To: design team
Subject: kick-off, self-driving floor cleaner

Cleaning contractors for offices, hotels, shops and clinics want a robot vacuum and mop that works through the night without a person beside it. It sweeps, vacuums and wet-mops hard floors in one pass, crosses low carpet, and returns to a station that charges, fills and drains it. We plan 4,000 a year.

Targets:
- Clean water 4 L, waste water 3.5 L, dust at least 1 L; wet width at least 350 mm.
- Suction of at least 12 kPa.
- Two hours at a full 300 W from a 22.4 V supply; recharged within 2.5 hours. The station gives 13.5 A.
- 0.5 m/s, slopes of 10 degrees, steps of 30 mm. No wet contact with carpet of 10 mm pile.
- At most 600 mm long and wide, brushes included, and 310 mm high. The body must turn on the spot in a gap of 620 mm; soft bristles may touch.
- At most 20 kg dry.
- Contact with furniture or a foot is sensed below 15 N.
- Anyone can stop all drives by hand, without help from the computer.
- Cleaning staff empty it, and take out its brushes and mop, without tools.

The station is fixed. It meets the robot's rear face, on the centre line unless stated:
- two contact faces, 31 by 16 mm, 90 mm apart, centred 168 mm above the floor;
- a fill port 38 mm across, 224 mm up;
- a drain mouth 80 by 38 mm, centred 66 mm up, into which a suction spout pushes.

We assemble and test in house. Our suppliers cover machining, sheet metal, castings, plastics and rubber, extrusions, wire forms, printed prototypes, electronics and the usual catalogue parts.

# The design

**What has to fit round one axle**

I start with the 620 mm gap. A body that turns on the spot sweeps a circle about the middle of its drive axle, so I draw the plan round that point: a half-round nose of R255, and a tail arc of R275 cut flat at 265 for the station. The fill port's guide bumps reach 269 back, and the turning circle is about 551 mm. Driving from further back would leave more room for the sweeping gear. But with the axle only 100 mm further back, the same nose sweeps 2 × 355 = 710 mm, so the wheels stay in the middle, on a track of 360.

For mopping I compare two spinning pads with one roller. Two pads covering 350 mm are 175 mm deep. Between the wheel wells and the tail there are 211 mm, which would leave 36 for rear casters and a low waste tank. Pads also carry their dirt until they are washed. A roller of 48 mm needs a tunnel of 78 and can be rinsed and wrung on every turn. I make it 390 long.

From the front come the front caster between two side brushes, the battery, the main brush between the wheels, the roller, and the waste tank between two rear casters. The drain mouth at 66 mm puts the waste tank low. The fill port at 224 lies just above the clean tank's lid, so water runs in by itself. The lidar stands on top, at 278.

**Keeping the tyres on the floor**

With the front caster on a 30 mm step and the rear ones on the floor, the body at the axle rises by 30 × 196/356 = 16.5 mm. Wheels fixed to the chassis would hang in the air. Each wheel therefore rides on an arm that lets it drop about 22 mm and rise 11. The pivot lies 76 ahead of the axle and only 55 high, so that the wheel's push does not jack the nose up.

A tension spring of 2.8 N/mm, stretched by 21, pulls with 59 N on a 66 mm lever. At the tyre's 76 mm lever that is 51 N, or about 55 N with the arm's weight.

At 25 kg, with both tanks full, a 10 degree slope asks for 25 × 9.81 × sin 10° = 43 N. Going forward, the turning mop pushes along; stalled, it drags with another 14 N. The two wheels give 2 × 1.8 N m / 0.05 m = 72 N at rated torque. With the mop stalled, the tyres need a friction of 57/110 = 0.52 at their load at rest; the push adds to that load going forward, and takes from it in reverse.

A motor on the wheel's own axis would be simplest. But one of 42 mm diameter there comes down to 29 above the floor, and reaches in over the main brush, which is 42 high. I put the motor 72 ahead and 70 high and come back through three spur stages: (40/12) × (40/12) × (48/12) = 44. From 5,600 rpm that leaves 126 rpm, or 0.66 m/s. The last wheel is moulded into the road wheel. Its teeth carry 1.8/0.024 = 75 N over 7.3 mm, about 34 MPa with a form factor of 0.3, and 86 MPa at the 4.5 N m peak. Moist glass-filled nylon breaks at roughly 100 MPa, which leaves the peak little for the notch at the tooth's root. The teeth's fatigue life isn't shown; it has to be worked out and run on a rig before release. The arm is a moulded gear case closed by a 3 mm stainless plate, with the axle and pivot pin welded to it. The wheel runs on two 608 bearings.

**Dry dirt**

The main brush is 254 long and 42 across. It hangs in a deck that pivots 62 behind the axle, so it follows the floor by about 10 up and 4 down. A 45 W motor rides on the deck and drives through 6.7:1. Its 0.25 N m is 12 N of drag at the bristle tips. The bridge that feeds it reports the current, which shows a jam.

Air goes up a rubber bellows into the bin, through an H13 filter and into a 14 kPa fan. The neck has 1,214 mm². The fan box's inlet has six slots of 7 mm, about 1,530 mm² in all, so the bars that keep fingers out do not throttle it.

**Wet dirt**

The roller's hood hangs from a self-locking lead screw actuator and runs on two 8 mm posts in linear ball bearings. The roller stands 6 off the floor at rest. The actuator lowers it by 10, so the hood floats up by 4 on its spring. The spring then gives 0.83 × 11.5 = 9.5 N, and 1.4 kg of module adds 14 N. The actuator's 60 N is ample. Raised by 6, the roller is 12 clear of the floor.

A steel rod presses 3.6 into the pile and wrings it. The trough behind takes the water, and a peristaltic pump lifts it into the waste tank. Floor drag needs 24 N × 0.6 × 0.024 m = 0.35 N m. With the wringer I estimate 0.58 N m, still to be tested, against a rated 1 N m.

The clean tank's overflow stands near the tank's middle, where a slope changes the level least.

**Touching and stopping**

The bumper covers the front half circle and slides 5 mm on four acetal sliders. Two springs of 0.46 N/mm hold it with 7.4 N at rest and 12 N fully pressed. Its end slots are wide, so a hit on a flank swings that end in. The stop button opens two relays in series in the drive rail, without the computer.

**How the pieces are made**

At 4,000 a year, moulds suit almost every shaped piece, so walls are mostly 2 to 3 mm with 0.5 to 1 degree of draft, and bosses are cored. PC-ABS makes the chassis, frame and most of the skin. The mop hood and roller plugs are glass-filled PBT, which hardly swells in water; the gear cases are glass-filled nylon, and the pivot blocks and caps acetal. The waste tank is copolyester, with a lid that snaps off for rinsing. Rods and tubes are sawn, pins turned, steel pinions sintered, and flat gaskets die-cut.

Motors, pumps, fan, sensors, casters, bearings and battery are bought. The battery holds 27 Ah × 22.4 V = 605 Wh. I choose iron phosphate cells for their life under daily charging and accept their 5 kg.

**Leads, hoses, assembly**

The boards sit on the upper frame, above the wet zone. Leads drop through slots in it, with slack at the arms, deck and mop. The lidar's and buttons' leads lie in loops, so they plug in with the top shell lifted by 120. Silicone hoses are clipped on their pressure side.

Arms, brush deck and mop module are built on the bench. Motors, sensors and bumper go into the open chassis, then deck and arms from above and the mop from below. Upper frame, boards, fan and clean tank follow, then the skins and waste tank. The battery goes up from below and plugs itself in.

**Check against the brief**

- Clean water: missed. The tank holds 4.0 L to its lid, but 3.9 L to the overflow, and the float that reports "full" lies lower still. The tank must grow backward until 4 L lie below that float. The 620 mm gap leaves the tail (620 − 551)/2 = 34 mm for this, less its sensing edge; a drawing must show that it is enough.
- Waste water: missed in use. It is about 3.5 L to the brim, and the level sensor trips 10 mm lower: 42,000 mm² × 10 = 0.4 L less. This tank must gain as much from the same longer tail.
- Dust: missed. The bin holds 1.2 L gross, but only about 0.65 L lies below the inlet chimney's mouth, so a fuller bin may spill back. Fan, pumps, battery and clean tank leave the bin no room to grow, so the mouth needs a flap that shuts when the fan stops. It must still open with dust lying on it, and a test must show that 1 L then stays in.
- Wet width: met, 390 mm.
- Suction: 14 kPa at the fan; at the floor, to be tested.
- Running time: met with a new battery, 605/300 = 2.0 hours; there is no reserve for ageing, so an older one misses it. The pack must grow; charging caps it at 13.5 × 2.5 = 34 Ah, less what the taper costs, and its bay must grow with it.
- Charging: 27/13.5 = 2.0 hours at full current; the tapering end is to be tested.
- Speed: met, 0.6 m/s under load.
- Slope: torque met; grip on wet tiles to be tested.
- Step of 30: missed from a standstill; with a run-up, to be tested. With the caster up on the step the arm springs relax, and each tyre keeps only about 20 N. The edge lies 20 below the axle, so a wheel of R50 needs a tyre friction of √(50² − 20²)/20 = 2.3 to climb it, however hard its spring pulls. The controller therefore backs the robot off and takes such a step at full speed.
- Carpet: met on the level, with 12 mm of lift against 10 mm of pile, once the roller is up. That takes 16/8 = 2 s, and the carpet sensor looks only 269 mm ahead of the roller, so the controller must halt the robot at the edge meanwhile. At the carpet's edge the body tilts and may use up the 2 mm to spare; to be tested.
- Size: met, 536 by 528 by 278 with the brushes' sweep. Turning: met, 551 mm.
- Mass: met, 17.5 kg dry.
- Touch: head-on the springs take 12 of the 15 N, and a measurement must show that the sliders' friction and the springs' tolerance stay within the other 3; hits on the bumper's flanks to be tested; missed behind the axle, where nothing senses a touch as the robot turns or reverses, and at the lidar's cap and the stop button, which stand above the bumper. Sides and tail need a soft sensing edge that leaves the way free for the station and the waste tank, and cap and button mounts that sense a push. At full speed the robot rolls on for more than the 5 mm stroke, so the controller slows it to 0.05 m/s before anything higher than 30 mm that lidar or camera sees. With 20 ms to react and 2 m/s² of braking, it then stops in 0.05 × 0.02 + 0.05²/(2 × 2) = 0.0016 m.
- Hand stop: met on the level, missed on a slope. There the motors' shorted windings only slow the wheels, and without a holding brake the robot creeps down. Holding it takes 43 × 0.05/(2 × 44) = 0.024 N m at each wheel motor. Each needs a spring-applied brake of twice that, 0.05 N m, to stop a rolling robot too, and room for it: between the motor and the battery bay's wall only about 6 mm are free. A common plug on the button's leads would also enter the sockets of other two-core leads, and leave the button dead. Its latching plug is therefore of a series that no other lead has, and the button is still tried after any work on the harness.
- Without tools: met. A plain screw would call for a screwdriver at the side brushes, so each hangs on a thumb screw with a knurled head of 12 mm, which ends 11 above the floor.
- Station: met; contacts, port and mouth lie at the given places.

Two more weak points stay open. A wheel that hangs about 18 mm lower than the brush lets its arm case land on the brush deck, briefly, at an edge; the deck needs a recess or a rubber stop there. The rear casters' shelves lean on the side panels and top shell, so the robot must not be driven with its panels off until ribs in the chassis carry that load alone.

To the buyer: the model that follows does not have the larger tanks and battery, the bin's flap, the deck's recess or stop, the shelves' ribs, the wheel brakes and the added touch sensing yet. All of them must be in it before we release it, above all the brakes and the touch sensing.

design.py (build123d, millimetres) builds the pieces and their assembly, and ends with product, the parts list, where each made piece names the folder of its shop programs. Part 1 of 4:

FILE: design.py
"""Commercial floor-cleaning robot that sweeps, vacuums and mops. x is to its right, y forward, the origin on the floor between the drive wheels."""
from math import acos, atan2, cos, degrees, dist, pi, radians, sin, sqrt, tan

from build123d import *


SIDES = (1, -1)  # right, left
WALL, THIN = 3, 2.5
DRAFT, DEEP_DRAFT = 1, 0.7
PILOT, BOSS, CLEAR = 2.3, 6.4, 3.4  # for thread-forming screws of 2.9
BIG_PILOT, BIG_BOSS, BIG_CLEAR = 3.1, 8.4, 4.5  # for thread-forming screws of 3.9
BOSS_H = 9
CATCH_W, CATCH_H = 14, 9  # lugs for the lids' snap loops
CRUSH, BOND = 0.24, 0.15  # on the diameter: interference of the crush ribs in a moulded seat, play of a bonded one

# Body in plan and height
NOSE_R, TAIL_R, TAIL = 255, 275, 265
FLANK, FLANK_ANGLE, HAUNCH_R, TAIL_CORNER_R = 251, 7, 80, 40
SEAM_Y, SEAM_X = -8, 131
BELLY, STEP, RIM, WAIST, FRAME, TOP, HEIGHT = 19, 27, 39, 148, 150, 233, 278
RIM_TOP, FRAME_TOP, SKIRT = RIM + WALL, FRAME + WALL, RIM - WALL
RIM_R, SHELL_R, FRAME_R = 244, 243, 236  # behind the bumper
GROOVES, GROOVE_W, GROOVE_DEEP = [142 - 6 * k for k in range(4)], 2, 1.2
PANEL_SCREWS = [(137, -226), (240.5, -15)]
SIDE_WINDOW = (-35, -21, 52, 72)
LEGS = [(122, 114, 45), (200, -148, 91)]  # x, y and height of the frame's feet
CHASSIS_GATE = (0, -66, 16.4)
SHELL_SCREWS, SHELL_SEAT = [(222, -72), (152, 150)], 165

# Gears of module 1
MODULE, FACE_W, SHIFT = 1, 7, 0.3
PINION_Z, GEAR_Z, HUB_Z, IDLER_Z = 12, 40, 48, 24
STAGE, LAST_STAGE, PINION_IDLER, IDLER_STEP = (MODULE * (a + b) / 2 for a, b in ((PINION_Z, GEAR_Z), (PINION_Z, HUB_Z), (PINION_Z, IDLER_Z), (IDLER_Z, IDLER_Z)))
LAYER_A, LAYER_B, CASE_H, CASE_R, SLIM_R, CASE_WALL = 3.5, 11.5, 19, 23.5, 15.8, 2
PIN_D, PIN_BORE, IDLER_BORE, PINION_BORE, MOP_GEAR_BORE = 5, 5.15, 8, 4.04, 6.04
SPLINE_ROOT, SPLINE_TIP, SPLINE_RIB = 7, 9.4, 2.2

# Drive wheels
WHEEL_R, WHEEL_W, WHEEL_X, WHEEL_RIM_R, TREAD_BLOCKS = 50, 26, 167, 45.5, 20
WELL = (163, 213, -54, 61)
WHEEL_MOTOR, PIVOT = (72, 70), (76, 55)  # y, z; the pivot lies low, so that the wheel's push does not jack the nose up
ARM_X, PLATE_T, OUTPUT_SEAT = 142.5, 3, 9
PIVOT_D, PIVOT_BLOCK_X, PIVOT_BLOCK_L, PIVOT_BLOCK_R, PIVOT_SCREW, PIVOT_EAR_T = 10, 182, 28, 7.7, 11.7, 4
SHROUD_R, SHROUD_H, FELT_T = 40.8, 7.8, 3
PLATE_X = ARM_X + CASE_H
ARM_EARS = [(u, v) for u in (8, 44) for v in (-28, 28)]
ARM_DROP, ARM_RISE, HORN_BACK, HORN_W, HORN_L = 17, 8.5, 8, 14, 87
HOUSING, HOUSING_TOP = (154, 216, -57, 95.5), 133
HOUSING_FEET, HOUSING_POST, DROP_SENSOR = [(190, -65), (174, 103)], (203, 45), (186, -14)
ARM_SPRING = dict(wire=2, outer=14, active_coils=29, free_length=81, fitted_length=102, ends="hooks")  # 55 N at the tyre
ARM_SPRING_Z, ARM_SPRING_Y, SPRING_PEG_R = 121, PIVOT[0] - HORN_BACK - ARM_SPRING["fitted_length"], 4
AXLE = (0, WHEEL_R)
TRAIN_L = dist(WHEEL_MOTOR, AXLE)
ARM_ANGLE = degrees(atan2(AXLE[1] - WHEEL_MOTOR[1], AXLE[0] - WHEEL_MOTOR[0]) - acos((4 * STAGE**2 + TRAIN_L**2 - LAST_STAGE**2) / (4 * STAGE * TRAIN_L))) % 360
WHEEL_MOTOR_SCREWS = [(0, 14), (0, -14)]

# Main brush
BRUSH, BRUSH_R, BRUSH_HALF, BRUSH_CORE_R, BRUSH_TUBE = (3, 21), 21, 127, 11, (18, 2)
BRUSH_ROWS, BRUSH_TWIST, FLAP_TURN, FLAP_SLIT_X, TUFTS = 3, -85, 67, 48, 29
BRUSH_BAY, DECK_X, DECK_R, DECK_LIPS, DECK_LIP_TOP = (-50, 40), 131, 23, (-34.2, 34.2), 33
DECK_PIVOT, DECK_ARM_X, DECK_ARM_H, DECK_DROP, DECK_RISE, DECK_TAIL, DECK_RIBS = (-62, 36), 55, 10, 3.5, 9, 3, (38, 72, 125)
TRUNNION_D, TRUNNION_BORE, CAP_X, CAP_SCREW, EAR_DEPTH = 8, 3.6, 62.5, 10, 7.5
BRUSH_TRAIN_ANGLE = 145
BRUSH_TRAIN = (0, IDLER_STEP, IDLER_STEP + PINION_IDLER, IDLER_STEP + PINION_IDLER + STAGE)
BRUSH_LID_SCREWS, BRUSH_CASE_EARS = [(12, -17.5), (59, 21), (59, -21)], [(28, 29), (3, 51)]
BRUSH_MOTOR_SCREWS = [(BRUSH_TRAIN[3], 12.5), (BRUSH_TRAIN[3], -12.5)]
NECK, NECK_TOP = (-25, 25, -12, 14), 60
GUARD_X, GUARD_LOW, GUARD_HEEL, GUARD_LATCH_X, GUARD_HOOK_X, GUARD_HOOK_W = 159, 3, -41, 93, 112, 12
GUARD_BEAM, GUARD_FLUTES = (83, 117), (134, 147)  # from the latch's free end to its root
BLOCK_X, BLOCK_W, DECK_END = 138, 17.6, 140

# Side brushes
SIDE_BRUSH, SIDE_HUB_R, SIDE_ARMS, SIDE_TURNS = (155, 158), 31, 6, (50, 11)
TUFT_D, TUFT_PATH = 4, [(13, 24.5), (34, 19), (68, 7), (109, 2)]  # as the floor bends them
SIDE_MOTOR_SCREW, SIDE_SHAFT_END = 12, 21

# Mop
ROLLER, ROLLER_R, ROLLER_HALF, ROLLER_TUBE, ROLLER_SEAMS = (-113, 30), 24, 195, (32, 1.5), (-100, 2, 104)
TUNNEL, ROOF = (-160, -82), 77
HOOD, HOOD_TOP = (-200, 200, -156, -85), 63.5
MOP_DOWN, MOP_UP, MOP_FLOAT, LIFT_Y, LIFT_EAR, MOP_SPRING_Z = 10, 6, 7, -146.5, (9, 20), 54.5
MOP_SPRING = dict(wire=0.9, outer=11.4, active_coils=6, free_length=30, fitted_length=22.5, ends="closed")  # with the mop's weight, 24 N on the floor
GUIDE, GUIDE_D, GUIDE_L, GUIDE_FOOT, BUSH_D, BUSH_L = (168, -147), 8, 85, HOOD_TOP - 13, 15, 45
MOP_TRAIN, MOP_MOTOR_U, MOP_LAYER, MOP_CASE_H, MOP_GASKET_GAP = (0, IDLER_STEP, 2 * IDLER_STEP), 55, 7, 14.5, 0.8
MOP_CASE_SCREWS, MOP_LID_SCREWS, MOP_MOTOR_SCREWS = [(27, 17.5), (27, -17.5)], [(77.5, 0), (-13, -16)], [(MOP_MOTOR_U, 15.5), (MOP_MOTOR_U, -15.5)]
WRINGER_D, WRINGER_ENDS, SPRAY, SPRAY_D, SPRAY_ENDS = 10, (-197.1, 205), (-104, 57), 6, (-199.5, 209)
WRINGER_PRESS, WRINGER_ANGLE, WRINGER_THROAT = 3.6, 144, 7  # it presses deeper into the pile than the floor does
SPRAY_HOLES, SPRAY_BORE, JET_D, TUBE_PLUG, STRAINER_D, ELBOW_BARB = range(-180, 181, 24), 3, 0.5, (4, 8), 6, (213, 73)
TROUGH_X, TROUGH_Z, TROUGH_WALL, TROUGH_TONGUE, PICKUP = 196.8, (27, 37), 1.6, (-150.5, -143.5, 51, 57.5), (140, -145)
TROUGH_BARB, TROUGH_BARB_LAND = 2.4, (1, 1.7)  # deep enough for a short, cold trough
ARCH_R, HOLDER_FINGER = 20.6, (20, 22, 14, 22)  # the finger ahead of the roller's axis and over it

# Casters: x, y of the swivel, wheel radius, width, trail, height of the seat
FRONT_CASTER, REAR_CASTER, CASTER_WELL_R = (0, 173, 28, 26, 13, 64), (154, -186, 15, 13, 10, RIM), 48
STEM_D, SCOOP_R, SCOOP_SLOPE = 8, 68, 0.35
WELL_RAMP = [(158, STEP), (170, 20), (186, 20), (227, 38.5)]  # y, z of the front well's rim, which lifts the nose on to a step of 30
CASTER_NOSE = [(20, 31), (2, 6), (-6, 6)]  # y, z of the ramp that leads each rear caster on to a step

# Bumper
BUMPER_LOW, BUMPER_END, BUMPER_LIP_R, BUMPER_TRAVEL = 32, 2, 238, 5
SLIDER_ANGLES, SLIDER_R, SLIDER_SCREW, PEG_R, PEG_D = (8, 60, 120, 172), 244, 8, 226, 5
BUMPER_SWING, END_PEG_PLAY, FLAG_REACH = 0.64, 2.6, 4
BAND, BAND_R, BAND_T, BAND_START, LENS_ANGLE = (63, 103), 252.3, 1.5, 8, 6.3
BAND_EYE, BAND_EYE_D = (24, 87), 7  # angle and height of the small port in each flank of the window
BUMPER_SPRING_AT = (48, 208, 47.2)
BUMPER_SPRING = dict(wire=0.8, outer=10, active_coils=10, free_length=40, fitted_length=32, ends="closed")

# Battery but for its cover
BATTERY, BATTERY_Z, BATTERY_SOCKET, PAD_T = (-98, 98, 45, 119), (30, 198), (66, 100), 5
BATTERY_HAT, BATTERY_SOCKET_EAR = BATTERY_Z[1] + PAD_T + WALL, 24
FRAME_GATE = (0, 55, BATTERY_HAT + BOSS_H)
COVER, COVER_SCREWS = (-124, 124, 43, 157), [(117, 82), (73, 144)]

# Waste tank of 3.5 L, and rear face
TANK_X, TANK_KEEL_X, TANK_INSET, TANK_STEP_Y, TANK_FRONT, TANK_SLOT, TANK_WALL = 129.5, 100, 13.5, -164, -57, 16, 2
TANK_TOP, TANK_LOBE_Z, RAIL_TOP, CHANNEL, CHANNEL_FLOOR, TANK_INLET = 145.5, 80.4, 56, (46, -240), 44.5, (110, -70)
KEEL, TANK_GATE = [(-150, 23), (-210, 32), (-266, 48)], (0, -168, 24)
RAIL = [(103, -165), (103, -244), (126, -233), (126, -165)]
DRAIN, DRAIN_PORT, GRIP = (-40, 40, 47, 85), (-26, 26, 57, 75), (74, 114, 63, 83)
RAIL_SKID = [(-250, 39), (-230, 38.4), (-213, 36), (-201, 31), (-194, 22.5), (-183, 16.5), (-172, 19.5), (-163, 25)]
DRAIN_Z, VALVE_FACE, VALVE_SEAL_T, VALVE_TRAVEL, VALVE_STEM_L, VALVE_CUP_END, SUMP = sum(DRAIN_PORT[2:]) / 2, CHANNEL[1] + TANK_WALL + 2.2, 3, 10, 24, -174, (20, -184, 33.5)
VALVE_SPRING = dict(wire=1, outer=12, active_coils=16, free_length=87, fitted_length=57.3, ends="closed")
TANK_CATCHES = [(side * x, y, way) for side in SIDES for x, y, way in ((70, TANK_FRONT, 1), (58, TANK_INSET - TAIL, -1))]
LATCH, LATCH_TRAVEL, LATCH_SPRING_AT = (-25, 25, 110, 144), 6, (-245.5, 93)
LATCH_SPRING = dict(wire=0.7, outer=8, active_coils=10, free_length=38, fitted_length=29.6, ends="closed")
DOCK, DOCK_WINDOW, DOCK_WINDOW_T, DOCK_SCREW = (-66, 66, 149, 184), (-17, 17, 152, 182), 1.5, (23, -248, 162)
PAD_X, PAD_Z, PAD_W, PAD_H, PAD_SHEET = 45, 168, 31, 16, 0.8
FILL_Z, FILL_LEG_Y, HUMP_TOP, BUMP = 224, -228, 245, (42, 60, 223, 229)

# Upper deck
CLEAN_X, CLEAN_FRONT, CLEAN_TOP, CLEAN_OUTLET, FLOAT_AT = 210, -56, 219.5, (159, -74), (-160, -72)  # 4 L up to its lid
OVERFLOW, OVERFLOW_TUBE, OVERFLOW_Z = (-8, -115), (10, 1), (ROOF + 1.5, CLEAN_TOP - 2)  # near the tank's middle, where a slope changes the level least
FILL_GROMMET, OVERFLOW_GROMMET = (7.4, 13), (9.2, 15)  # free bore, and the hole that it sits in
BIN, BIN_Z, BIN_KEY, CHIMNEY_H = (-80, 94, -47, 35), (98, 212), 22, 70
BIN_X, BIN_FLOOR = sum(BIN[:2]) / 2, BIN_Z[0] + 2.2
BIN_CATCHES = [(BIN_X, BIN[2] - 0.3, -1), (BIN_X, BIN[3] + 0.3, 1)]
FILTER, FILTER_H, FILTER_T, AIR_WINDOW = (-38, 26), 105, 20, (-32, 20, 162, 199)
AIR_SLOT, AIR_BAR = 7, 2
FAN, FAN_EAR, FAN_OUTLET, FAN_BOX, FAN_BOX_TOP = (-131, -6), 26, (30, 24), (-171, -84.3, -47, 35), 215
EXHAUST, EXHAUST_TOP = (-222, FAN_BOX[0] + THIN, *FAN_BOX[2:]), TOP - WALL - THIN
FAN_BOX_SCREWS, FAN_LEAD_X, FAN_SEAT, SPOUT_H = [(-110, -51.5), (-226.5, -20), (-120, 39.5)], -140, FRAME_TOP + 2, 10
PUMPS, PUMP_EAR, PUMP_BARB = [(142, -18), (142, 22)], 40, 10
BOARD, BOARD_Z, BOARD_T = (-96, 96, 128, 208), FRAME_TOP + BOSS_H, 1.6
BOARD_SCREWS = [(x, y) for x in (-91, -22, 91) for y in (133, 203)]
SOCKETS = {
    "right wheel": (88, 152), "right side brush": (89, 167), "right sensors": (89, 185), "clean pump": (75, 179), "waste pump": (75, 189),
    "left wheel": (-88, 152), "left side brush": (-89, 167), "left sensors": (-89, 183), "mop motor": (-72, 201),
    "battery": (76, 135), "charge": (76, 146), "main brush": (-33, 135), "mop lift": (-44, 134), "fan": (-60, 135), "waste level": (-78, 134),
    "computer": (76, 202), "stop": (62, 202), "power": (52, 202), "dock": (-6, 202), "float": (-38, 202), "speaker": (-52, 202),
}
COMPUTER, COMPUTER_EAR, SPEAKER, SPEAKER_EAR = (165, 74), 35, (-165, 80), 25
LID, LID_HINGE, LID_FLOOR, LID_OPEN = (-100, 100, -56, 50), (-56, TOP), 228.5, 180
LIDAR, LIDAR_SCREW_R, LIDAR_CAP_R, LIDAR_FOOT_R = (0, 140), 20, 40, 46
STOP_BUTTON, POWER_BUTTON = (150, 95), (-150, 95)
CABLE_WAYS = [(98, 134, 134, 172), (-134, -98, 134, 172), (106, 122, 52, 96), (-122, -106, 52, 96), (188, 212, -52, -26)]

# Sensors: x, y and turn about z
CLIFF_SENSORS = [(183, -177, 46), (201, 107, 118), (85, 209, 158)]
SENSOR_EAR, CARPET_SENSOR, WALL_SENSOR_SCREW, LEVEL_SENSOR = 10, (82, 180), (233, -47), (84, -72)
CAMERA_SCREW, CAMERA_Z, BUMP_SENSOR_BACK = (25, 200), 76, 17.5


# Sketches and features

PLANES = {"z": (Plane.XY, 1), "x": (Plane.YZ, 1), "y": (Plane.XZ, -1)}  # sketches are drawn in (x, y), (y, z) and (x, z)


def polar(r, angle, about=(0, 0)):
    return about[0] + r * cos(radians(angle)), about[1] + r * sin(radians(angle))


def both(points):
    """Right-hand points and their twins on the left."""
    return [(side * x, *rest) for side in SIDES for x, *rest in points]


def rect(x0, x1, y0, y1, r=0, grow=0):
    w, h = abs(x1 - x0) + 2 * grow, abs(y1 - y0) + 2 * grow
    with BuildSketch() as sketch, Locations(((x0 + x1) / 2, (y0 + y1) / 2)):
        RectangleRounded(w, h, r + grow) if r and r + grow > 0 else Rectangle(w, h)
    return sketch.face()


def pair(x0, x1, y0, y1, r=0, grow=0):
    return [rect(side * x0, side * x1, y0, y1, r, grow) for side in SIDES]


def disc(r, at=(0, 0)):
    with BuildSketch() as sketch, Locations(tuple(at[:2])):
        Circle(r)
    return sketch.face()


def slot(a, b, r):
    with BuildSketch() as sketch, Locations(((a[0] + b[0]) / 2, (a[1] + b[1]) / 2)):
        SlotCenterToCenter(dist(a, b), 2 * r, rotation=degrees(atan2(b[1] - a[1], b[0] - a[0])))
    return sketch.face()


def poly(points, r=0, grow=0):
    turn = sum(a[0] * b[1] - b[0] * a[1] for a, b in zip(points, [*points[1:], points[0]]))
    with BuildSketch() as sketch:
        Polygon(*(points if turn > 0 else points[::-1]), align=None)
        if r:
            fillet(sketch.vertices(), r)
        if grow:
            offset(amount=grow, kind=Kind.INTERSECTION)
    return sketch.face()


def symmetric(half, r=0, grow=0):
    return poly([*half, *[(-x, y) for x, y in half[::-1]]], r, grow)


def joined(*faces, less=(), within=None):
    with BuildSketch() as sketch:
        add(faces)
        if less:
            add(less, mode=Mode.SUBTRACT)
        if within:
            add(within, mode=Mode.INTERSECT)
    return sketch.face()


def flatted(d, flat=0.5):
    """A motor shaft's D section."""
    return joined(disc(d / 2), less=[rect(d / 2 - flat, d, -d, d)])


def crush_ribs(d, at, way):
    half, turns = degrees(0.9 / d), range(0, 360, 60 if d < 10 else 30)
    return [poly([polar(d / 2 - way * 0.1, a - half, at), polar((d + way * CRUSH) / 2, a, at), polar(d / 2 - way * 0.1, a + half, at), polar(d / 2 - way * 0.4, a, at)]) for a in turns]


def ribbed(d, at=(0, 0)):
    """A moulded seat for a pin or a bearing of diameter d."""
    return joined(disc(d / 2 - 0.01, at), less=crush_ribs(d, at, -1))


def ribbed_journal(d):
    """A moulded shaft for a bearing's bore of diameter d."""
    return joined(disc(d / 2 + 0.01), *crush_ribs(d, (0, 0), 1))


def hexagon(across_flats):
    return poly([polar(across_flats / sqrt(3), 60 * k) for k in range(6)])


def spline(grow=0):
    """The six-ribbed coupling of a brush or roller."""
    rib = rect(0, SPLINE_TIP / 2 + grow, -SPLINE_RIB / 2 - grow, SPLINE_RIB / 2 + grow)
    return joined(disc(SPLINE_ROOT / 2 + grow), *[Location((0, 0), 60 * k) * rib for k in range(6)])


def prism(face, start, end, draft=0, along="z"):
    """The face at full size at start, extruded to end. Its sides lean in by draft, or out if that is negative."""
    plane, sign = PLANES[along]
    base, way = plane.offset(sign * start), plane.z_dir * (sign if end > start else -sign)
    solid = Solid.extrude(base * face, way * abs(end - start))
    sides = [f for f in solid.faces() if abs(f.normal_at().dot(way)) < 0.5]
    return solid.draft(sides, Plane(base.origin, z_dir=way), draft) if draft else solid


def pad(faces, start, end, draft=0, along="z", mode=Mode.ADD):
    add([prism(f, start, end, draft, along) for f in (faces if isinstance(faces, list) else [faces])], mode=mode)


def pocket(faces, start, end, draft=0, along="z"):
    pad(faces, start, end, draft, along, Mode.SUBTRACT)


def holes(points, d, start, end, along="z"):
    pocket([disc(d / 2, p) for p in points], start, end, along=along)


def bosses(points, root, tip, d=BOSS, pilot=PILOT, floor=None):
    """Screw bosses from root to tip, cored down to floor."""
    pad([disc(d / 2, p) for p in points], tip, root, -DRAFT)
    holes(points, pilot, tip, root if floor is None else floor)


def spun(profile, mode=Mode.ADD):
    """A profile of (radius, z) revolved about z."""
    add(Solid.revolve(Plane.XZ * poly(profile), 360, Axis.Z), mode=mode)


def at_catches(catches, half, start, end):
    """A rectangle at each catch, from start to end outside the rim."""
    return [rect(x - half, x + half, y + way * start, y + way * end) for x, y, way in catches]


def snap_lugs(catches, top):
    pad(at_catches(catches, CATCH_W / 2, -1, 1), top, top - CATCH_H, DEEP_DRAFT)


def loop_windows(catches, top):
    return [prism(f, top - CATCH_H - 0.2, top + 2 * THIN, -DEEP_DRAFT) for f in at_catches(catches, CATCH_W / 2 + 0.4, 0.1, 4)]


def snap_loops(catches, top):
    """Loops on a lid that snap over the lugs, and that a finger lifts off them."""
    low, half = top - CATCH_H - 4, CATCH_W / 2 + 4.5
    pad(at_catches(catches, half, -1, 1.9), top, top + THIN)
    pad(at_catches(catches, half, 0.1, 1.9), top, low, DEEP_DRAFT)
    add(loop_windows(catches, top), mode=Mode.SUBTRACT)
    for x, y, way in catches:
        pocket(poly([(y, low + 2.8), (y, low - 0.1), (y + way * 1.2, low - 0.1)]), x - half, x + half, along="x")


def under_curve(points, floor):
    """What lies between a spline through points and a level line."""
    with BuildSketch() as sketch:
        with BuildLine():
            Spline(*points)
            Polyline(points[-1], (points[-1][0], floor), (points[0][0], floor), points[0])
        make_face()
    return sketch.face()


def plan(inset=0, nose=SHELL_R, seam=SEAM_Y):
    """The body in plan, inset from its skin: flat tail, tail arc, haunch, flank, and a round nose ahead of the seam."""
    haunch_angle = -FLANK_ANGLE - degrees(acos((FLANK - HAUNCH_R) / (TAIL_R - HAUNCH_R)))
    corner_angle = -90 + degrees(acos((TAIL - TAIL_CORNER_R) / (TAIL_R - TAIL_CORNER_R)))
    haunch, corner = polar(TAIL_R - HAUNCH_R, haunch_angle), polar(TAIL_R - TAIL_CORNER_R, corner_angle)
    arcs = [(corner, TAIL_CORNER_R, -90, corner_angle), ((0, 0), TAIL_R, corner_angle, haunch_angle), (haunch, HAUNCH_R, haunch_angle, -FLANK_ANGLE)]
    flank_end = ((FLANK - inset + seam * sin(radians(FLANK_ANGLE))) / cos(radians(FLANK_ANGLE)), seam)
    nose_end = (sqrt(nose**2 - seam**2), seam)
    with BuildSketch() as sketch:
        with BuildLine():
            for side in SIDES:
                for centre, r, a, b in arcs:
                    ThreePointArc(*[(side * x, y) for x, y in (polar(r - inset, t, centre) for t in (a, (a + b) / 2, b))])
                Polyline(*[(side * x, y) for x, y in (polar(HAUNCH_R - inset, -FLANK_ANGLE, haunch), flank_end, nose_end)])
            Line(*both([(corner[0], inset - TAIL)]))
            ThreePointArc(nose_end, (0, nose), (-nose_end[0], seam))
        make_face()
    return sketch.face()


def rear(inset):
    """The plan, for pieces that end behind the seam."""
    return plan(inset, 200, 20)


def teeth(count, shift):
    """Involute spur teeth of 20 degrees with 0.16 of backlash a pair; one tooth points along x."""
    pitch = MODULE * count / 2
    base, tip, root = pitch * cos(radians(20)), pitch + MODULE * (1 + shift), pitch - MODULE * (1.25 - shift)
    involute = lambda r: tan(acos(base / r)) - acos(base / r)
    half = lambda r: degrees((MODULE * (pi / 2 + 2 * shift * tan(radians(20))) - 0.08) / (2 * pitch) + involute(pitch) - involute(max(r, base)))
    low, edges = max(root, base), []
    for k in range(count):
        at = lambda r, way, n=k: polar(r, 360 * n / count + way * half(r))
        for way in SIDES:
            edges.append(Edge.make_three_point_arc(at(low, way), at((low + tip) / 2, way), at(tip, way)))
            if root < base:
                edges.append(Edge.make_line(at(root, way), at(base, way)))
        edges += [Edge.make_line(at(tip, -1), at(tip, 1)), Edge.make_line(at(root, 1), at(root, -1, k + 1))]
    return Face(Wire(edges))


def sensor_ear(x, y, turn):
    return polar(SENSOR_EAR, turn + 90, (x, y))


def sensor_window(x, y, turn):
    return Location((x, y), turn) * rect(-9.2, 9.2, -3.7, 3.7, 1)


CLIFFS = [(side * x, y, side * turn) for side in SIDES for x, y, turn in CLIFF_SENSORS]
PEGS = [polar(PEG_R, a) for a in SLIDER_ANGLES]
END_PEGS, MIDDLE_PEGS = PEGS[::3], PEGS[1:3]
BUMP_SENSORS = [polar(BUMP_SENSOR_BACK, -90, polar(PEG_R + FLAG_REACH, a)) for a in SLIDER_ANGLES[::3]]
PIVOT_SCREWS = both([(PIVOT_BLOCK_X, PIVOT[0] + way * PIVOT_SCREW) for way in SIDES])
SLIDER_SCREWS = [polar(way * SLIDER_SCREW, a + 90, polar(SLIDER_R, a)) for a in SLIDER_ANGLES for way in SIDES]
SIDE_MOTOR_SCREWS = both([(SIDE_BRUSH[0] + way * SIDE_MOTOR_SCREW, SIDE_BRUSH[1]) for way in SIDES])
LIFT_SCREWS = both([(LIFT_EAR[0], LIFT_Y + LIFT_EAR[1])])
DECK_CAP_SCREWS = both([(CAP_X, DECK_PIVOT[0] - CAP_SCREW)])
LID_CAP_X = LID[1] + 6
LID_CAP_SCREWS = both([(LID_CAP_X, LID_HINGE[0] + CAP_SCREW)])
CARPET_SCREW = (CARPET_SENSOR[0] - 19, CARPET_SENSOR[1] + 6)
FAN_SCREWS = [(FAN[0] + way * FAN_EAR, FAN[1] + way * FAN_EAR) for way in SIDES]
PUMP_SCREWS = [(x + way * PUMP_EAR, y) for x, y in PUMPS for way in SIDES]
COMPUTER_SCREWS = [(COMPUTER[0] + way * COMPUTER_EAR, COMPUTER[1]) for way in SIDES]
SPEAKER_SCREWS = [(SPEAKER[0] + way * SPEAKER_EAR, SPEAKER[1]) for way in SIDES]
LIDAR_ANGLES = (30, 150, 270)
LIDAR_SCREWS, LIDAR_FEET = ([polar(r, a, LIDAR) for a in LIDAR_ANGLES] for r in (LIDAR_SCREW_R, LIDAR_FOOT_R))
BATTERY_SOCKET_SCREWS = [(BATTERY_SOCKET[0] + way * BATTERY_SOCKET_EAR, BATTERY_SOCKET[1]) for way in SIDES]
DECK_RIB_R = DECK_R + THIN + WALL
RISEN_BRUSH = polar(dist(BRUSH, DECK_PIVOT), degrees(atan2(BRUSH[1] - DECK_PIVOT[1], BRUSH[0] - DECK_PIVOT[0])) + DECK_RISE, DECK_PIVOT)
DECK_STOP = (DECK_RIBS[1], RISEN_BRUSH[0], RISEN_BRUSH[1] + DECK_RIB_R)
ROOF_TOP, BOSS_TOP = ROOF + WALL, FRAME_TOP + BOSS_H


# Chassis and frame


def cover_outline(grow=0):
    return rect(*COVER, 5, grow)


def caster_scoop(depth):
    """The dish in the battery cover that leads up to the front caster's well, or a skin that far above it."""
    with BuildPart() as dish:
        with Locations((*FRONT_CASTER[:2], BELLY - 1)):
            Cone(SCOOP_R + (depth + 1) / SCOOP_SLOPE, CASTER_WELL_R - 3, (SCOOP_R - CASTER_WELL_R + 3) * SCOOP_SLOPE + depth + 1, align=(Align.CENTER, Align.CENTER, Align.MIN))
    return dish.part


def well_rim():
    with BuildPart() as rim:
        pad(disc(CASTER_WELL_R + THIN, FRONT_CASTER), BELLY, RIM_TOP, -DRAFT)
        pocket(poly([(100, 0), (100, STEP), *WELL_RAMP, (WELL_RAMP[-1][0], 0)]), -60, 60, along="x")
    return rim.part


def chassis_room(depth):
    """All that lies above the chassis's underside, or above a skin that deep inside it."""
    x0, x1, y0, y1 = WELL
    with BuildPart() as room:
        pad(rect(-300, 300, -300, 300), RIM + depth, 200)
        pad(symmetric([(160, -100), (160, 100), (105, 160)], 8, -depth), BELLY + depth, RIM_TOP + 1, -10)
        pad(rect(-204, 204, -110, -40, 6, -depth), BELLY + depth, RIM_TOP + 1, -3)
        pad(symmetric([(226, -100), (226, -26), (215.5, -14), (215.5, 68), (190, 95), (160, 135)], 5, -depth), STEP + depth, RIM_TOP + 1, -3)
        if not depth:
            add(well_rim())
        pocket(joined(rear(12 - depth), within=rect(-300, 300, *TUNNEL, grow=depth)), BELLY - 1, ROOF + depth, DRAFT)
        pocket([disc(50 + depth, p) for p in both([SIDE_BRUSH])], BELLY - 1, RIM + depth, 25)
        pocket(disc(CASTER_WELL_R + depth, FRONT_CASTER), BELLY - 1, FRONT_CASTER[5] + depth, DRAFT)
        pocket(cover_outline(0.4 + depth), BELLY - 1, BELLY + WALL + depth)
        add(caster_scoop(WALL + 0.3 + depth) & prism(cover_outline(0.3 + depth), BELLY + 1, RIM, DRAFT), mode=Mode.SUBTRACT)
        bay = symmetric([(x0, BRUSH_BAY[0]), (x0, y0), (x1, y0), (x1, y1), (x0, y1), (x0, BRUSH_BAY[1])], 0, depth)
        pocket(bay, BELLY - 1, RIM_TOP if depth else 60, DRAFT)
        by_the_well = [rect(depth - 28, 28 - depth, BATTERY[3] + 0.5, 140)] if depth else []  # here the caster's well is the battery's wall
        pocket(joined(rect(*BATTERY, 2, 2 + depth), less=by_the_well), BELLY - 1, 70 if depth else 80, DEEP_DRAFT)
    return room.part


def chassis_notches():
    """Gaps in the bay's wall for the wheel arms, the brush's gear case and the deck's arms."""
    arms = [prism(f, z, RIM_TOP + 1, -DRAFT) for z, y in ((30.5, 66), (28.2, 43.6)) for f in pair(138, 166, 36, y)]
    rest = DECK_PIVOT[1] - (BRUSH_BAY[0] - DECK_PIVOT[0]) * tan(radians(DECK_DROP))
    deck = [prism(f, rest, RIM_TOP + 1, -DRAFT) for f in pair(DECK_ARM_X - 4, DECK_ARM_X + 4, -55, -47)]
    return [*arms, *deck, prism(rect(-158, -68, -55, -47), 26, RIM_TOP + 1, -DRAFT)]


def rail_outlines(grow=0):
    return [poly([(side * x, y) for x, y in RAIL], 4, grow) for side in SIDES]


def caster_socket(caster, reach, ribs):
    """A boss for the stem, on sloping gussets."""
    root, top = caster[5] + WALL, caster[5] + 20
    with BuildPart() as socket:
        pad([Location((0, 0), 360 * k / ribs) * rect(3, reach, -1, 1) for k in range(ribs)], root, top, DEEP_DRAFT)
        spun([(0, root), (reach, root), (reach, root + 1), (6, top - 1), (0, top - 1)], Mode.INTERSECT)
        pad(disc(6.5), top, root, -DRAFT)
    return socket.part


def bush_seat(floating):
    """A boss with ribs for a linear ball bush. One that floats has two flat ribs, and takes up the scatter of the guides' distance."""
    r, top = BUSH_D / 2, ROOF_TOP + BUSH_L - 5
    with BuildPart() as seat:
        pad(disc(r + 3.2), top, ROOF_TOP, -0.5)
        pocket(disc(r + 1), top, ROOF_TOP, 0.5)
        rib = rect(r + 0.02, r + 1.5, -1.2, 1.2) if floating else poly([(r + 1.5, -1.2), (r - CRUSH / 2, 0), (r + 1.5, 1.2)])
        pad([Location((0, 0), a) * rib for a in range(90, 450, 180 if floating else 60)], ROOF_TOP, top - 2)
    return seat.part


def underside_detail():
    """Shallow seats, slits and rib boxes under the belly and the rim."""
    mirrored = lambda *faces: [*faces, *[f.mirror(Plane.YZ) for f in faces]]
    scoops = [disc(11, (GUARD_LATCH_X, BRUSH_BAY[1] + 1)), joined(rect(132.5, 135.5, 41, 84), rect(132, 136, 80, 85)), rect(165, 178, -58, -53)]
    pocket([*mirrored(*scoops), rect(-60, 60, BRUSH_BAY[0] - 8, BRUSH_BAY[0] + 1, 1)], BELLY - 1, BELLY + 1.5)
    pad(mirrored(disc(6.5, (148, 50))), BELLY + WALL, BELLY + 7, DRAFT)
    pocket(mirrored(disc(4.5, (148, 50))), BELLY - 1, BELLY + 5, DRAFT)
    dents = [disc(3.5, (139, 127)), disc(3.5, (177, 131)), disc(5.5, (68, 219)), disc(1.5, (219.5, 10)), disc(1.2, (174, -164.5)), poly([(229, -38), (236, -31), (229, -22)], 0.5)]
    pocket(mirrored(*dents), RIM - 1, RIM + 1.5)
    pocket(mirrored(poly([(188, 118), (206, 90), (216, 96), (201, 126)], 2)), RIM - 1, RIM + 0.8)
    pad(mirrored(disc(3, (180, -166))), RIM, RIM - 0.8)
    pad(mirrored(joined(disc(4, (145, -211)), less=[disc(2, (145, -211))])), RIM, RIM - 5, DRAFT)
    pad(mirrored(*[joined(rect(*box), less=[rect(*box, 0, -1.8)]) for box in ((209, 221, -79, -59), (214.5, 225, -52, -30))]), STEP, STEP - 5, DRAFT)


def make_chassis():
    spring_x, spring_y, _ = BUMPER_SPRING_AT
    with BuildPart() as inner:  # ribs and bosses that rise from the belly
        cradles = [rect(x + way * 11 - 1.1, x + way * 11 + 1.1, PIVOT[0] - 13, PIVOT[0] + 13) for x, in both([(PIVOT_BLOCK_X,)]) for way in SIDES]
        pad([*cradles, *[rect(x - 11, x + 11, y - 1, y + 1) for x, y in PIVOT_SCREWS]], PIVOT[1], STEP, -DEEP_DRAFT)
        bosses(PIVOT_SCREWS, STEP, PIVOT[1], BIG_BOSS, BIG_PILOT, STEP + WALL)
        pad(pair(CAP_X - 1.5, CAP_X + 1.5, DECK_PIVOT[0] - 8, BRUSH_BAY[0] - 1), DECK_PIVOT[1], BELLY, -DRAFT)
        pad([rect(x - 1, x + 1, TUNNEL[1] + 1, BRUSH_BAY[0] - 1) for x in (-25, 25, 100, 140)], 34, BELLY, -DRAFT)
        bosses(DECK_CAP_SCREWS, BELLY, DECK_PIVOT[1], floor=24)
        for foot, floor in zip(HOUSING_FEET, (BELLY, STEP)):
            bosses(both([foot]), BELLY, RIM_TOP, BIG_BOSS, BIG_PILOT, floor + WALL)
        bosses(both(LEGS[:1]), BELLY, LEGS[0][2], BIG_BOSS, BIG_PILOT, 26)
        bosses(both(COVER_SCREWS), BELLY, BELLY + WALL + 10)
        bosses([WALL_SENSOR_SCREW], RIM, RIM_TOP + BOSS_H, floor=RIM_TOP)
        add(chassis_room(WALL / 2), mode=Mode.INTERSECT)
    with BuildPart() as chassis:
        pad(plan(6, RIM_R - 0.5), BELLY, 100)
        add(chassis_room(0), mode=Mode.INTERSECT)
        add(chassis_room(WALL), mode=Mode.SUBTRACT)
        add(chassis_notches(), mode=Mode.SUBTRACT)
        add(inner.part)
        holes(both(COVER_SCREWS), PILOT, BELLY, BELLY + 2 * WALL)
        pocket(disc(PIVOT_BLOCK_R + 0.05, PIVOT), -220, 220, along="x")
        pocket(disc(TRUNNION_D / 2 + 0.15, DECK_PIVOT), -70, 70, along="x")
        # tank bay between two ribbed rails
        pocket(rect(-102, 102, -280, TUNNEL[0] - WALL), RIM - 1, RIM_TOP + 1)
        pad(rail_outlines(), RIM + 1, RAIL_TOP, DRAFT)
        pad(rail_outlines(), RIM + 1, 15, DRAFT)
        pocket(under_curve(RAIL_SKID, 10), -127, 127, along="x")
        cells = [rect(x, x + 8, y0, y1, 1) for x in (105.7, 115.3) for y0, y1 in ((-186, -167.7), (-210, -187.7), (-231.5 if x > 110 else -236.5, -211.7))]
        pocket([*cells, *[f.mirror(Plane.YZ) for f in cells]], 14, RAIL_TOP - WALL, DEEP_DRAFT)
        # caster seats
        pad([joined(disc(21, p), less=[disc(18.6, p)]) for p in both([REAR_CASTER])], RIM, RIM - 5, DRAFT)
        for caster, reach, ribs in ((FRONT_CASTER, CASTER_WELL_R + 1, 6), *[(c, 20, 4) for c in both([REAR_CASTER])]):
            add(Pos(*caster[:2]) * caster_socket(caster, reach, ribs))
            pocket(ribbed(STEM_D, caster), caster[5] - 1, caster[5] + 20)
        # mop tunnel's roof
        add([Pos(x, y) * bush_seat(x < 0) for x, y in both([GUIDE])])
        holes(both([GUIDE]), GUIDE_D + 2, ROOF - 1, ROOF_TOP)
        bosses(both(LEGS[1:]), ROOF_TOP, LEGS[1][2], BIG_BOSS, BIG_PILOT, ROOF_TOP - 0.5)
        bosses(LIFT_SCREWS, ROOF_TOP, ROOF_TOP + BOSS_H)
        pocket([rect(-222.5, -126, -135.4, -90.5, 3), rect(200, 226, -114, -90, 3), disc(7.5, (0, LIFT_Y)), disc(7, PICKUP), disc(4, OVERFLOW)], ROOF - 1, ROOF_TOP + 1)
        pocket(disc(6, OVERFLOW), OVERFLOW_Z[0], ROOF_TOP + 1)
        # side brush motors, side panels, sensors
        holes(both([SIDE_BRUSH]), 10.4, RIM - 1, RIM_TOP + 1)
        holes(SIDE_MOTOR_SCREWS, CLEAR, RIM - 1, RIM_TOP + 1)
        bosses(both(PANEL_SCREWS), RIM_TOP, RIM_TOP + 6, floor=RIM - 1)
        pad(joined(Location(CARPET_SENSOR) * rect(-15, 15, -11, 11, 2), less=[Location(CARPET_SENSOR) * rect(-13, 13, -9, 9, 1)]), RIM, RIM - 6, DRAFT)
        pocket([*[sensor_window(*c) for c in CLIFFS], Location(CARPET_SENSOR) * rect(-12.2, 12.2, -8.2, 8.2, 1)], RIM - 1, RIM_TOP + 1)
        bosses([*[sensor_ear(*c) for c in CLIFFS], *BUMP_SENSORS, CARPET_SCREW], RIM_TOP, RIM_TOP + BOSS_H)
        bosses(both([CAMERA_SCREW]), FRONT_CASTER[5] + WALL, CAMERA_Z)
        # bumper guides and spring cradles
        pocket([slot((x, y - 0.6), (x, y - BUMPER_TRAVEL + 0.6), PEG_D / 2 + 0.6) for x, y in MIDDLE_PEGS], RIM - 1, RIM_TOP + 1)
        pocket([rect(x - END_PEG_PLAY, x + END_PEG_PLAY, y - BUMPER_TRAVEL, y, 0.1, PEG_D / 2) for x, y in END_PEGS], RIM - 1, RIM_TOP + 1)  # a hit on a flank swings that end in and back
        notches = [Location((0, 0), a) * rect(232.5, 260, -21, 21, 1) for a in SLIDER_ANGLES]
        pocket([*notches, *pair(spring_x - 12, spring_x + 12, 233, 260, 1)], RIM - 1, RIM_TOP + 1)
        cradles = [joined(rect(x - 7.6, x + 7.6, spring_y - THIN, spring_y + 20), less=[rect(x - 5.3, x + 5.3, spring_y, 240)]) for x, in both([(spring_x,)])]
        pad(cradles, RIM_TOP, RIM_TOP + 12, DEEP_DRAFT)
        underside_detail()
        pad(disc(3.5, CHASSIS_GATE), CHASSIS_GATE[2], BELLY, -50)  # seat of the sprue
    return chassis.part


def make_battery_cover():
    x0, x1, y0, y1 = BATTERY
    with BuildPart() as cover:
        outline = joined(cover_outline(), less=[disc(CASTER_WELL_R + 0.5, FRONT_CASTER), *[disc(49.5, p) for p in both([SIDE_BRUSH])]])
        add(caster_scoop(WALL))
        pad(cover_outline(1), BELLY, BELLY + WALL)
        pad(outline, BELLY, RIM, DRAFT, mode=Mode.INTERSECT)
        pad([rect(x - 1, x + 1, y0 + 1, y1 - 1) for x in range(-90, 91, 30)], BELLY + WALL, BATTERY_Z[0], DRAFT)
        pad([rect(-90, 90, y - 1, y + 1) for y in (y0 + 12, y1 - 18)], BELLY + WALL, BATTERY_Z[0] - 1, DRAFT)
        add(caster_scoop(0), mode=Mode.SUBTRACT)
        pocket(rect(-41, 41, 52, 95, 4), BELLY - 1, BELLY + 0.5)  # seat of the rating plate
        pocket([disc(11, p) for p in both([(GUARD_LATCH_X, BRUSH_BAY[1] + 1)])], BELLY - 1, BELLY + 1.5)
        pocket([*pair(117.5, 120.5, 93, 95.5), *pair(COVER[1] - 2.2, COVER[1] + 1, 60, 71)], BELLY - 1, BELLY + 1.5)
        holes(both([(62, 153)]), 2.5, BELLY - 1, BELLY + 2.5)
        holes(both(COVER_SCREWS), 9.5, BELLY - 1, BELLY + 1.2)
        holes(both(COVER_SCREWS), CLEAR, BELLY, BELLY + WALL)
    return cover.part


def clean_outline(grow=0):
    x, y = CLEAN_X, CLEAN_FRONT
    corners = [(-x, y), (-x, -155), (-155, -203), (-75, -240), (75, -240), (155, -203), (x, -155), (x, y), (122, y), (122, -83), (64, -83), (64, y)]
    return poly(corners, 10, grow)


def bin_outline(grow=0):
    """One corner is cut off, so that the bin enters its well one way round only."""
    x0, x1, y0, y1 = BIN
    return poly([(x0, y0), (x1, y0), (x1, y1 - BIN_KEY), (x1 - BIN_KEY, y1), (x0, y1)], 8, grow)


def frame_room(depth):
    """All that lies above the frame's underside, or above a skin that deep inside it."""
    with BuildPart() as room:
        pad(rect(-300, 300, -300, 300), FRAME + depth, HEIGHT)
        pad(bin_outline(WALL - depth), FRAME_TOP + 1, BIN_Z[0] - WALL + depth, DEEP_DRAFT)
        for x, y, z in both(LEGS):
            pad(disc(9 - depth, (x, y)), z + depth, FRAME_TOP + 1, -DRAFT)
        for x, y, z in both([DECK_STOP]):  # the brush deck rises against these posts
            pad(disc(7 - depth, (x, y)), z + depth, BIN_Z[0] + 1, -DRAFT)
        pocket(rect(*BATTERY, 2, 1.6 + depth), FRAME - 1, BATTERY_Z[1] + PAD_T + depth, DRAFT)
    return room.part


def make_frame():
    with BuildPart() as frame:
        pad(plan(7, FRAME_R, SEAM_Y - 4), 30, TOP)
        add(frame_room(0), mode=Mode.INTERSECT)
        add(frame_room(WALL), mode=Mode.SUBTRACT)
        upstand = joined(plan(8, FRAME_R - 1, SEAM_Y - 5), less=[plan(10.6, FRAME_R - 3.6, SEAM_Y - 7.6), rect(-75, 75, -280, -200)])
        pad([upstand, joined(clean_outline(2.4), less=[clean_outline(-0.2), rect(-118, 58, -60, -50)])], FRAME_TOP, FRAME_TOP + 8, DRAFT)
        pocket([disc(9, p) for p in both(LEGS[1:])], FRAME_TOP, FRAME_TOP + 9, -DRAFT)
        ribs = [*pair(132, 134, -52, 104), *pair(132, 226, 3, 5), *pair(132, 216, -57, -55), *[rect(x - 1, x + 1, 126, 215) for x in (-90, -45, 45, 90)], rect(-190, 190, 125, 127)]
        pad(ribs, FRAME, FRAME - 5, DRAFT)
        floating_bush, bush_top = both([GUIDE])[1], ROOF_TOP + BUSH_L + 0.1
        pad(disc(BUSH_D / 2, floating_bush), bush_top, FRAME, -DRAFT)  # it keeps the mop's floating guide bush in its seat
        pocket(disc(GUIDE_D / 2 + 1.3, floating_bush), bush_top, FRAME_TOP, -DRAFT)
        holes(both(LEGS), BIG_CLEAR, 40, 100)
        holes(both([HOUSING_POST]), BIG_CLEAR, FRAME, FRAME_TOP)
        bosses(both(SHELL_SCREWS), FRAME_TOP, SHELL_SEAT, BIG_BOSS, BIG_PILOT)
        bosses(both([DOCK_SCREW]), FRAME_TOP, DOCK_SCREW[2])
        bosses([*BOARD_SCREWS, *FAN_SCREWS, *PUMP_SCREWS, *COMPUTER_SCREWS, *SPEAKER_SCREWS, sensor_ear(*LEVEL_SENSOR, 0)], FRAME_TOP, BOSS_TOP)
        bosses(BATTERY_SOCKET_SCREWS, BATTERY_HAT, BATTERY_HAT + BOSS_H)
        pad(disc(3, FRAME_GATE), FRAME_GATE[2], BATTERY_HAT, -DRAFT)  # seat of the sprue
        for tip, root in ((FRAME - 4, FRAME), (FAN_SEAT, FRAME_TOP)):
            pad([disc(BOSS / 2, p) for p in FAN_BOX_SCREWS], tip, root, -DRAFT)
        holes(FAN_BOX_SCREWS, PILOT, FRAME - 4, FAN_SEAT)
        pad(disc(10, TANK_INLET), FRAME, FRAME - 0.8, 65)  # the waste tank's inlet valve rides up on to this seat
        pad(disc(2.8, TANK_INLET), FRAME_TOP + SPOUT_H, FRAME_TOP, -DRAFT)  # spout for the waste hose, which ends at no pressure
        holes([TANK_INLET], 3.4, FRAME - 2, FRAME_TOP + SPOUT_H)
        pocket(rect(-30, 30, -TAIL, -252.5, 2), FRAME, FRAME_TOP)  # for the latch's teeth
        pocket([*[rect(*way, 4) for way in CABLE_WAYS], sensor_window(*LEVEL_SENSOR, 0), disc(9, OVERFLOW)], FRAME, FRAME_TOP)
        pocket(rect(*NECK, 10, 3), BIN_Z[0] - WALL, BIN_Z[0])
        pocket(Location(BATTERY_SOCKET) * rect(-18, 18, -9, 9, 4), BATTERY_Z[1], TOP)
    return frame.part


def make_battery_pad():
    with BuildPart() as foam:
        pad(rect(-40, 40, -25, 25, 4), 0, PAD_T + 2)
    return foam.part


# Skin


def skin(inset, low=SKIRT):
    """The body below the waist, inset from its outside."""
    return prism(rear(inset), WAIST, low, DEEP_DRAFT)


def cut_grooves():
    for z in GROOVES:
        pocket(joined(rear(-3), less=[rear(GROOVE_DEEP)]), z - GROOVE_W / 2, z + GROOVE_W / 2)


def panel_bounds():
    return prism(rect(SEAM_X + 0.3, 300, -300, SEAM_Y), WAIST + 6, SKIRT - 1, DEEP_DRAFT)


def side_panel():
    with BuildPart() as hollow:
        add(skin(WALL, RIM))
        fillet(hollow.edges().group_by(Axis.Z)[0].filter_by(lambda e: e.center().Y < 0), 1.5)
    with BuildPart() as panel:
        add(skin(0))
        fillet(panel.edges().group_by(Axis.Z)[0].filter_by(lambda e: e.center().Y < 0), 4.5)
        pad(rear(1.8), WAIST, WAIST + 5, DRAFT)
        add(hollow.part, mode=Mode.SUBTRACT)
        pocket(rear(WALL), WAIST, WAIST + 6, -DRAFT)
        pocket(joined(rear(12), less=[disc(6.5, p) for p in PANEL_SCREWS]), SKIRT - 1, RIM + 1)
        add(panel_bounds(), mode=Mode.INTERSECT)
        cut_grooves()
        holes(PANEL_SCREWS, CLEAR, SKIRT, RIM)
        holes(PANEL_SCREWS, 7, SKIRT, SKIRT + 1)
    return panel.part


def make_right_panel():
    with BuildPart() as panel:
        add(side_panel())
        pocket(rect(*SIDE_WINDOW, 2.5), 243.5, 252, -45, "x")
        pocket(rect(*SIDE_WINDOW, 2.5), 238, 243.5, 0, "x")
    return panel.part

def make_left_panel():
    return mirror(side_panel(), Plane.YZ)


def shell_body(depth):
    """The top shell's outside, or a skin that deep inside it."""
    hump = symmetric([(48, TOP - 8), (42, TOP - 2), (22, HUMP_TOP)], 0, -depth)
    with BuildPart() as crest:
        pad(rect(-60, 60, depth - TAIL, -212 - depth), WAIST, HUMP_TOP + 1, DEEP_DRAFT)
        pad(hump, -TAIL - 1, -200, along="y", mode=Mode.INTERSECT)
        fillet(crest.edges().filter_by(Axis.Y).group_by(Axis.Z)[-1], 12 - depth)
    with BuildPart() as body:
        pad(plan(depth, SHELL_R - depth, SEAM_Y - depth), WAIST, TOP - depth, DEEP_DRAFT)
        rounded = body.edges().group_by(Axis.Z)[-1].filter_by(lambda e: e.center().Y < SEAM_Y - 20)
        fillet(rounded, 3.5 - depth)
        add(crest.part)
        pocket([joined(rect(*LID, 8, 0.6 + depth), rect(*LID[:3], 0, 0, 0.6 + depth)), rect(-LID_CAP_X - 6, LID_CAP_X + 6, LID_HINGE[0] - 4.2, LID_HINGE[0] + 4.2, 0, depth)], LID_FLOOR - depth, TOP + 1, -DRAFT)
        pocket([disc(5.5 + depth, p) for p in both(SHELL_SCREWS)], SHELL_SEAT + WALL - depth, TOP + 1, -DRAFT)
    return body.part


def make_top_shell():
    with BuildPart() as shell:
        add(shell_body(0))
        add(shell_body(WALL), mode=Mode.SUBTRACT)
        pocket(rect(-300, 300, -300, 300), WAIST - 1, WAIST + 0.8)
        pocket(joined(rear(1.6), within=rect(-300, 300, -300, SEAM_Y + 1)), WAIST, WAIST + 5.5, DRAFT)  # rebate for the panels' tongues
        pocket(rect(*DOCK[:2], WAIST - 10, DOCK[3], 4, 0.8), -TAIL - 1, -TAIL + 6, along="y")
        pad(pair(*BUMP, 2), -TAIL + 2.5, -TAIL - 4, 8, "y")
        holes([(0, FILL_Z)], 34, -TAIL - 1, -TAIL + 6, "y")
        # top
        pad([rect(x - 1, x + 1, -200, -100) for x in (-140, -50, 50, 140)], CLEAN_TOP + THIN + 0.2, TOP - WALL, -DRAFT)
        pad([*[rect(x - 0.9, x + 0.9, 62, 200) for x in (-100, -55, 55, 100)], rect(120, 225, -0.9, 0.9), rect(-160, -120, -0.9, 0.9), rect(-215, 215, 61, 62.8), rect(-190, 190, -152.9, -151.1)], TOP - WALL, TOP - WALL - 4, DRAFT)
        pocket(rect(*BIN, 6, 4), LID_FLOOR - WALL - 1, TOP)
        pocket([slot((SPEAKER[0] - dx, SPEAKER[1] - 11), (SPEAKER[0] - dx, SPEAKER[1] + 11), 1.5) for dx in range(6, 36, 6)], TOP - WALL - 1, TOP, -DRAFT)  # speaker grille
        pocket([slot((EXHAUST[0] + 9, FAN[1] + dy), (EXHAUST[1] - 9, FAN[1] + dy), 2) for dy in range(-30, 31, 6)], TOP - WALL - 1, TOP, -DRAFT)  # exhaust grille
        bosses([*LID_CAP_SCREWS, *LIDAR_FEET], TOP - WALL, TOP - BOSS_H, floor=TOP)
        holes(both(SHELL_SCREWS), BIG_CLEAR, SHELL_SEAT, SHELL_SEAT + WALL)
        for points, d in ((LIDAR_SCREWS, CLEAR), ([LIDAR], 12), ([STOP_BUTTON], 22.4), ([POWER_BUTTON], 16.4)):
            holes(points, d, TOP - WALL - 1, TOP)
    return shell.part


def make_screw_plug():
    with BuildPart() as plug:
        spun([(0, 0), (6.9, 0), (6.8, -6), (6.1, -7), (4.6, -7), (4.8, -2), (0, -2)])
    return plug.part


def make_lid():
    x0, x1, y0, y1 = LID
    with BuildPart() as lid:
        pad(rect(x0, x1, y0, y1, 8), TOP, LID_FLOOR, DRAFT)
        pocket(rect(x0, x1, y0 + 4, y1, 8, -THIN), LID_FLOOR, TOP - THIN, DRAFT)
        pad([rect(side * (x1 - 12), side * x1, y0, y0 + 4) for side in SIDES], TOP, TOP - THIN)
        for side in SIDES:
            pad(disc(TRUNNION_D / 2, LID_HINGE), side * (x1 - 8), side * (LID_CAP_X + 5.6), along="x")
            holes([LID_HINGE], TRUNNION_BORE, side * (x1 - 6), side * (LID_CAP_X + 6), "x")
        pocket(slot((-14, y1), (14, y1), 8), LID_FLOOR - 1, TOP + 1)  # finger notch
    return lid.part


def make_pivot_cap():
    with BuildPart() as cap:
        pad(joined(disc(TRUNNION_D / 2 + THIN), rect(0, CAP_SCREW + 4.5, 0, WALL), less=[disc(TRUNNION_D / 2 + 0.15), rect(-20, 20, -20, 0)]), -3.5, 3.5, along="x")
        pad(rect(-5, 5, -12, 20), 0, 8, 15, mode=Mode.INTERSECT)
        holes([(0, CAP_SCREW)], CLEAR, 0, 6)
    return cap.part


def lidar_dome(depth):
    with BuildPart() as dome:
        pad(disc(LIDAR_CAP_R - depth), 0, HEIGHT - TOP - depth, 2)
        fillet(dome.edges().sort_by(Axis.Z)[-1], 5 - depth)
    return dome.part


def lidar_windows():
    return [Rot(0, 0, a + 60) * prism(poly([(0, 0), polar(90, -49), polar(90, 49)]), -1, 38, 2) for a in LIDAR_ANGLES]


def make_lidar_cap():
    with BuildPart() as cap:
        add(lidar_dome(0))
        pad([slot(polar(LIDAR_CAP_R - 5, a), polar(LIDAR_FOOT_R, a), 5.5) for a in LIDAR_ANGLES], 0, WALL)
        add([lidar_dome(THIN), *lidar_windows()], mode=Mode.SUBTRACT)
        holes([polar(LIDAR_FOOT_R, a) for a in LIDAR_ANGLES], CLEAR, 0, WALL)
    return cap.part


def bumper_bounds():
    return prism(rect(-300, 300, BUMPER_END, 300), TOP, BUMPER_LOW - 1, DEEP_DRAFT)


def sector(r0, r1, a, b):
    return joined(disc(r1), less=[disc(r0)], within=poly([(0, 0), *[polar(500, a + (b - a) * k / 4) for k in range(5)]]))


BUMPER_LOW_R = NOSE_R - (TOP - BUMPER_LOW) * tan(radians(DEEP_DRAFT))


def slider_recesses(grow, reach):
    return [Location((0, 0), a) * rect(BUMPER_LIP_R - reach, BUMPER_LOW_R - WALL + grow / 3, -13 - grow, 13 + grow) for a in SLIDER_ANGLES]


def make_bumper():
    spring_x, spring_y, _ = BUMPER_SPRING_AT
    seat_y, low_r = spring_y + BUMPER_SPRING["fitted_length"], BUMPER_LOW_R
    with BuildPart() as bumper:
        pad(disc(NOSE_R), TOP, BUMPER_LOW, DEEP_DRAFT)
        fillet(bumper.edges().sort_by(Axis.Z)[0], THIN)
        pocket(disc(NOSE_R - WALL), TOP, BUMPER_LOW + WALL, DEEP_DRAFT)
        pad(slider_recesses(THIN, 1), BUMPER_LOW + 1, RIM_TOP, DRAFT)
        pocket(slider_recesses(0, 2), BUMPER_LOW, RIM, DRAFT)
        pocket(disc(BUMPER_LIP_R), BUMPER_LOW, RIM_TOP + 1, DRAFT)
        spun([(low_r - 1, 51), (low_r + 1.4, 52), (low_r + 1.4, 57), (low_r - 1, 58)])  # rubbing strip
        add(bumper_bounds(), mode=Mode.INTERSECT)
        pocket(sector(BAND_R, 260, LENS_ANGLE - 1.7, 181.7 - LENS_ANGLE), BAND[0] - 0.2, BAND[1] + 0.2)
        pocket(rect(-48, 48, CAMERA_Z + 1, BAND[1] - 5, 4), 240, 260, -2, "y")  # for the camera
        seats = [joined(rect(x - 6, x + 6, seat_y, seat_y + THIN), rect(x - 1, x + 1, seat_y, 246.5)) for x, in both([(spring_x,)])]
        pad(seats, BUMPER_LOW + WALL, RIM_TOP + 12, DEEP_DRAFT)
        pad([Location((0, 0), a) * rect(BUMPER_LIP_R + 1, low_r - 2, -1, 1) for a in (18, 26, 70, 90, 110, 154, 162)], BUMPER_LOW + WALL, RIM - 0.4, DRAFT)  # they slide under the chassis's rim
        pocket([sector(230, BUMPER_LIP_R + 3, a, a + span) for a, span in ((29, 8), (73.5, 10), (96.5, 10), (143, 8))], BUMPER_LOW, BUMPER_LOW + WALL, DRAFT)
        pocket([Location((0, 0), a) * poly([(243, way * 16), (249, way * 16), (248, way * 23)]) for a, way in zip(SLIDER_ANGLES[1:3], SIDES)], BUMPER_LOW, BUMPER_LOW + 1.2)
        holes(SLIDER_SCREWS, CLEAR, RIM, RIM_TOP)
        holes([polar(SLIDER_R - 2, a) for a in SLIDER_ANGLES], 3.2, RIM, RIM_TOP)
    return bumper.part


def make_bumper_window():
    with BuildPart() as window:
        pad(sector(BAND_R, BAND_R + BAND_T, BAND_START, 180 - BAND_START), *BAND)
        eye = prism(disc(BAND_EYE_D / 2, (0, BAND_EYE[1])), BAND_R - 1, BAND_R + BAND_T + 1, along="x")
        add([Rot(0, 0, a) * eye for a in (BAND_EYE[0], 180 - BAND_EYE[0])], mode=Mode.SUBTRACT)
    return window.part


def make_bumper_lens():
    with BuildPart() as lens:
        pad(rect(-6.6, 6.6, -20, 20, 1.5), -0.2, WALL, 2, "x")
        pocket(disc(BAND_R, (-BAND_R, 0)), -25, 25)
    return lens.part


def make_bumper_slider():
    reach, screws = SLIDER_R - PEG_R, [(SLIDER_R - PEG_R, way * SLIDER_SCREW) for way in SIDES]
    with BuildPart() as slider:
        pad(joined(slot((0, 0), (reach - 1, 0), 4.5), slot(*screws, 4)), 0, WALL)
        pad(disc(PEG_D / 2), 0, -WALL)
        pad(disc(1.4, (FLAG_REACH, 0)), WALL, 16, DRAFT)  # flag for the bumper sensor
        pad(disc(1.5, (reach - 2, 0)), 0, -THIN)
        bosses(screws, WALL, 7.8, floor=0)
        pocket(disc(1.1), -WALL, 1)
    return slider.part
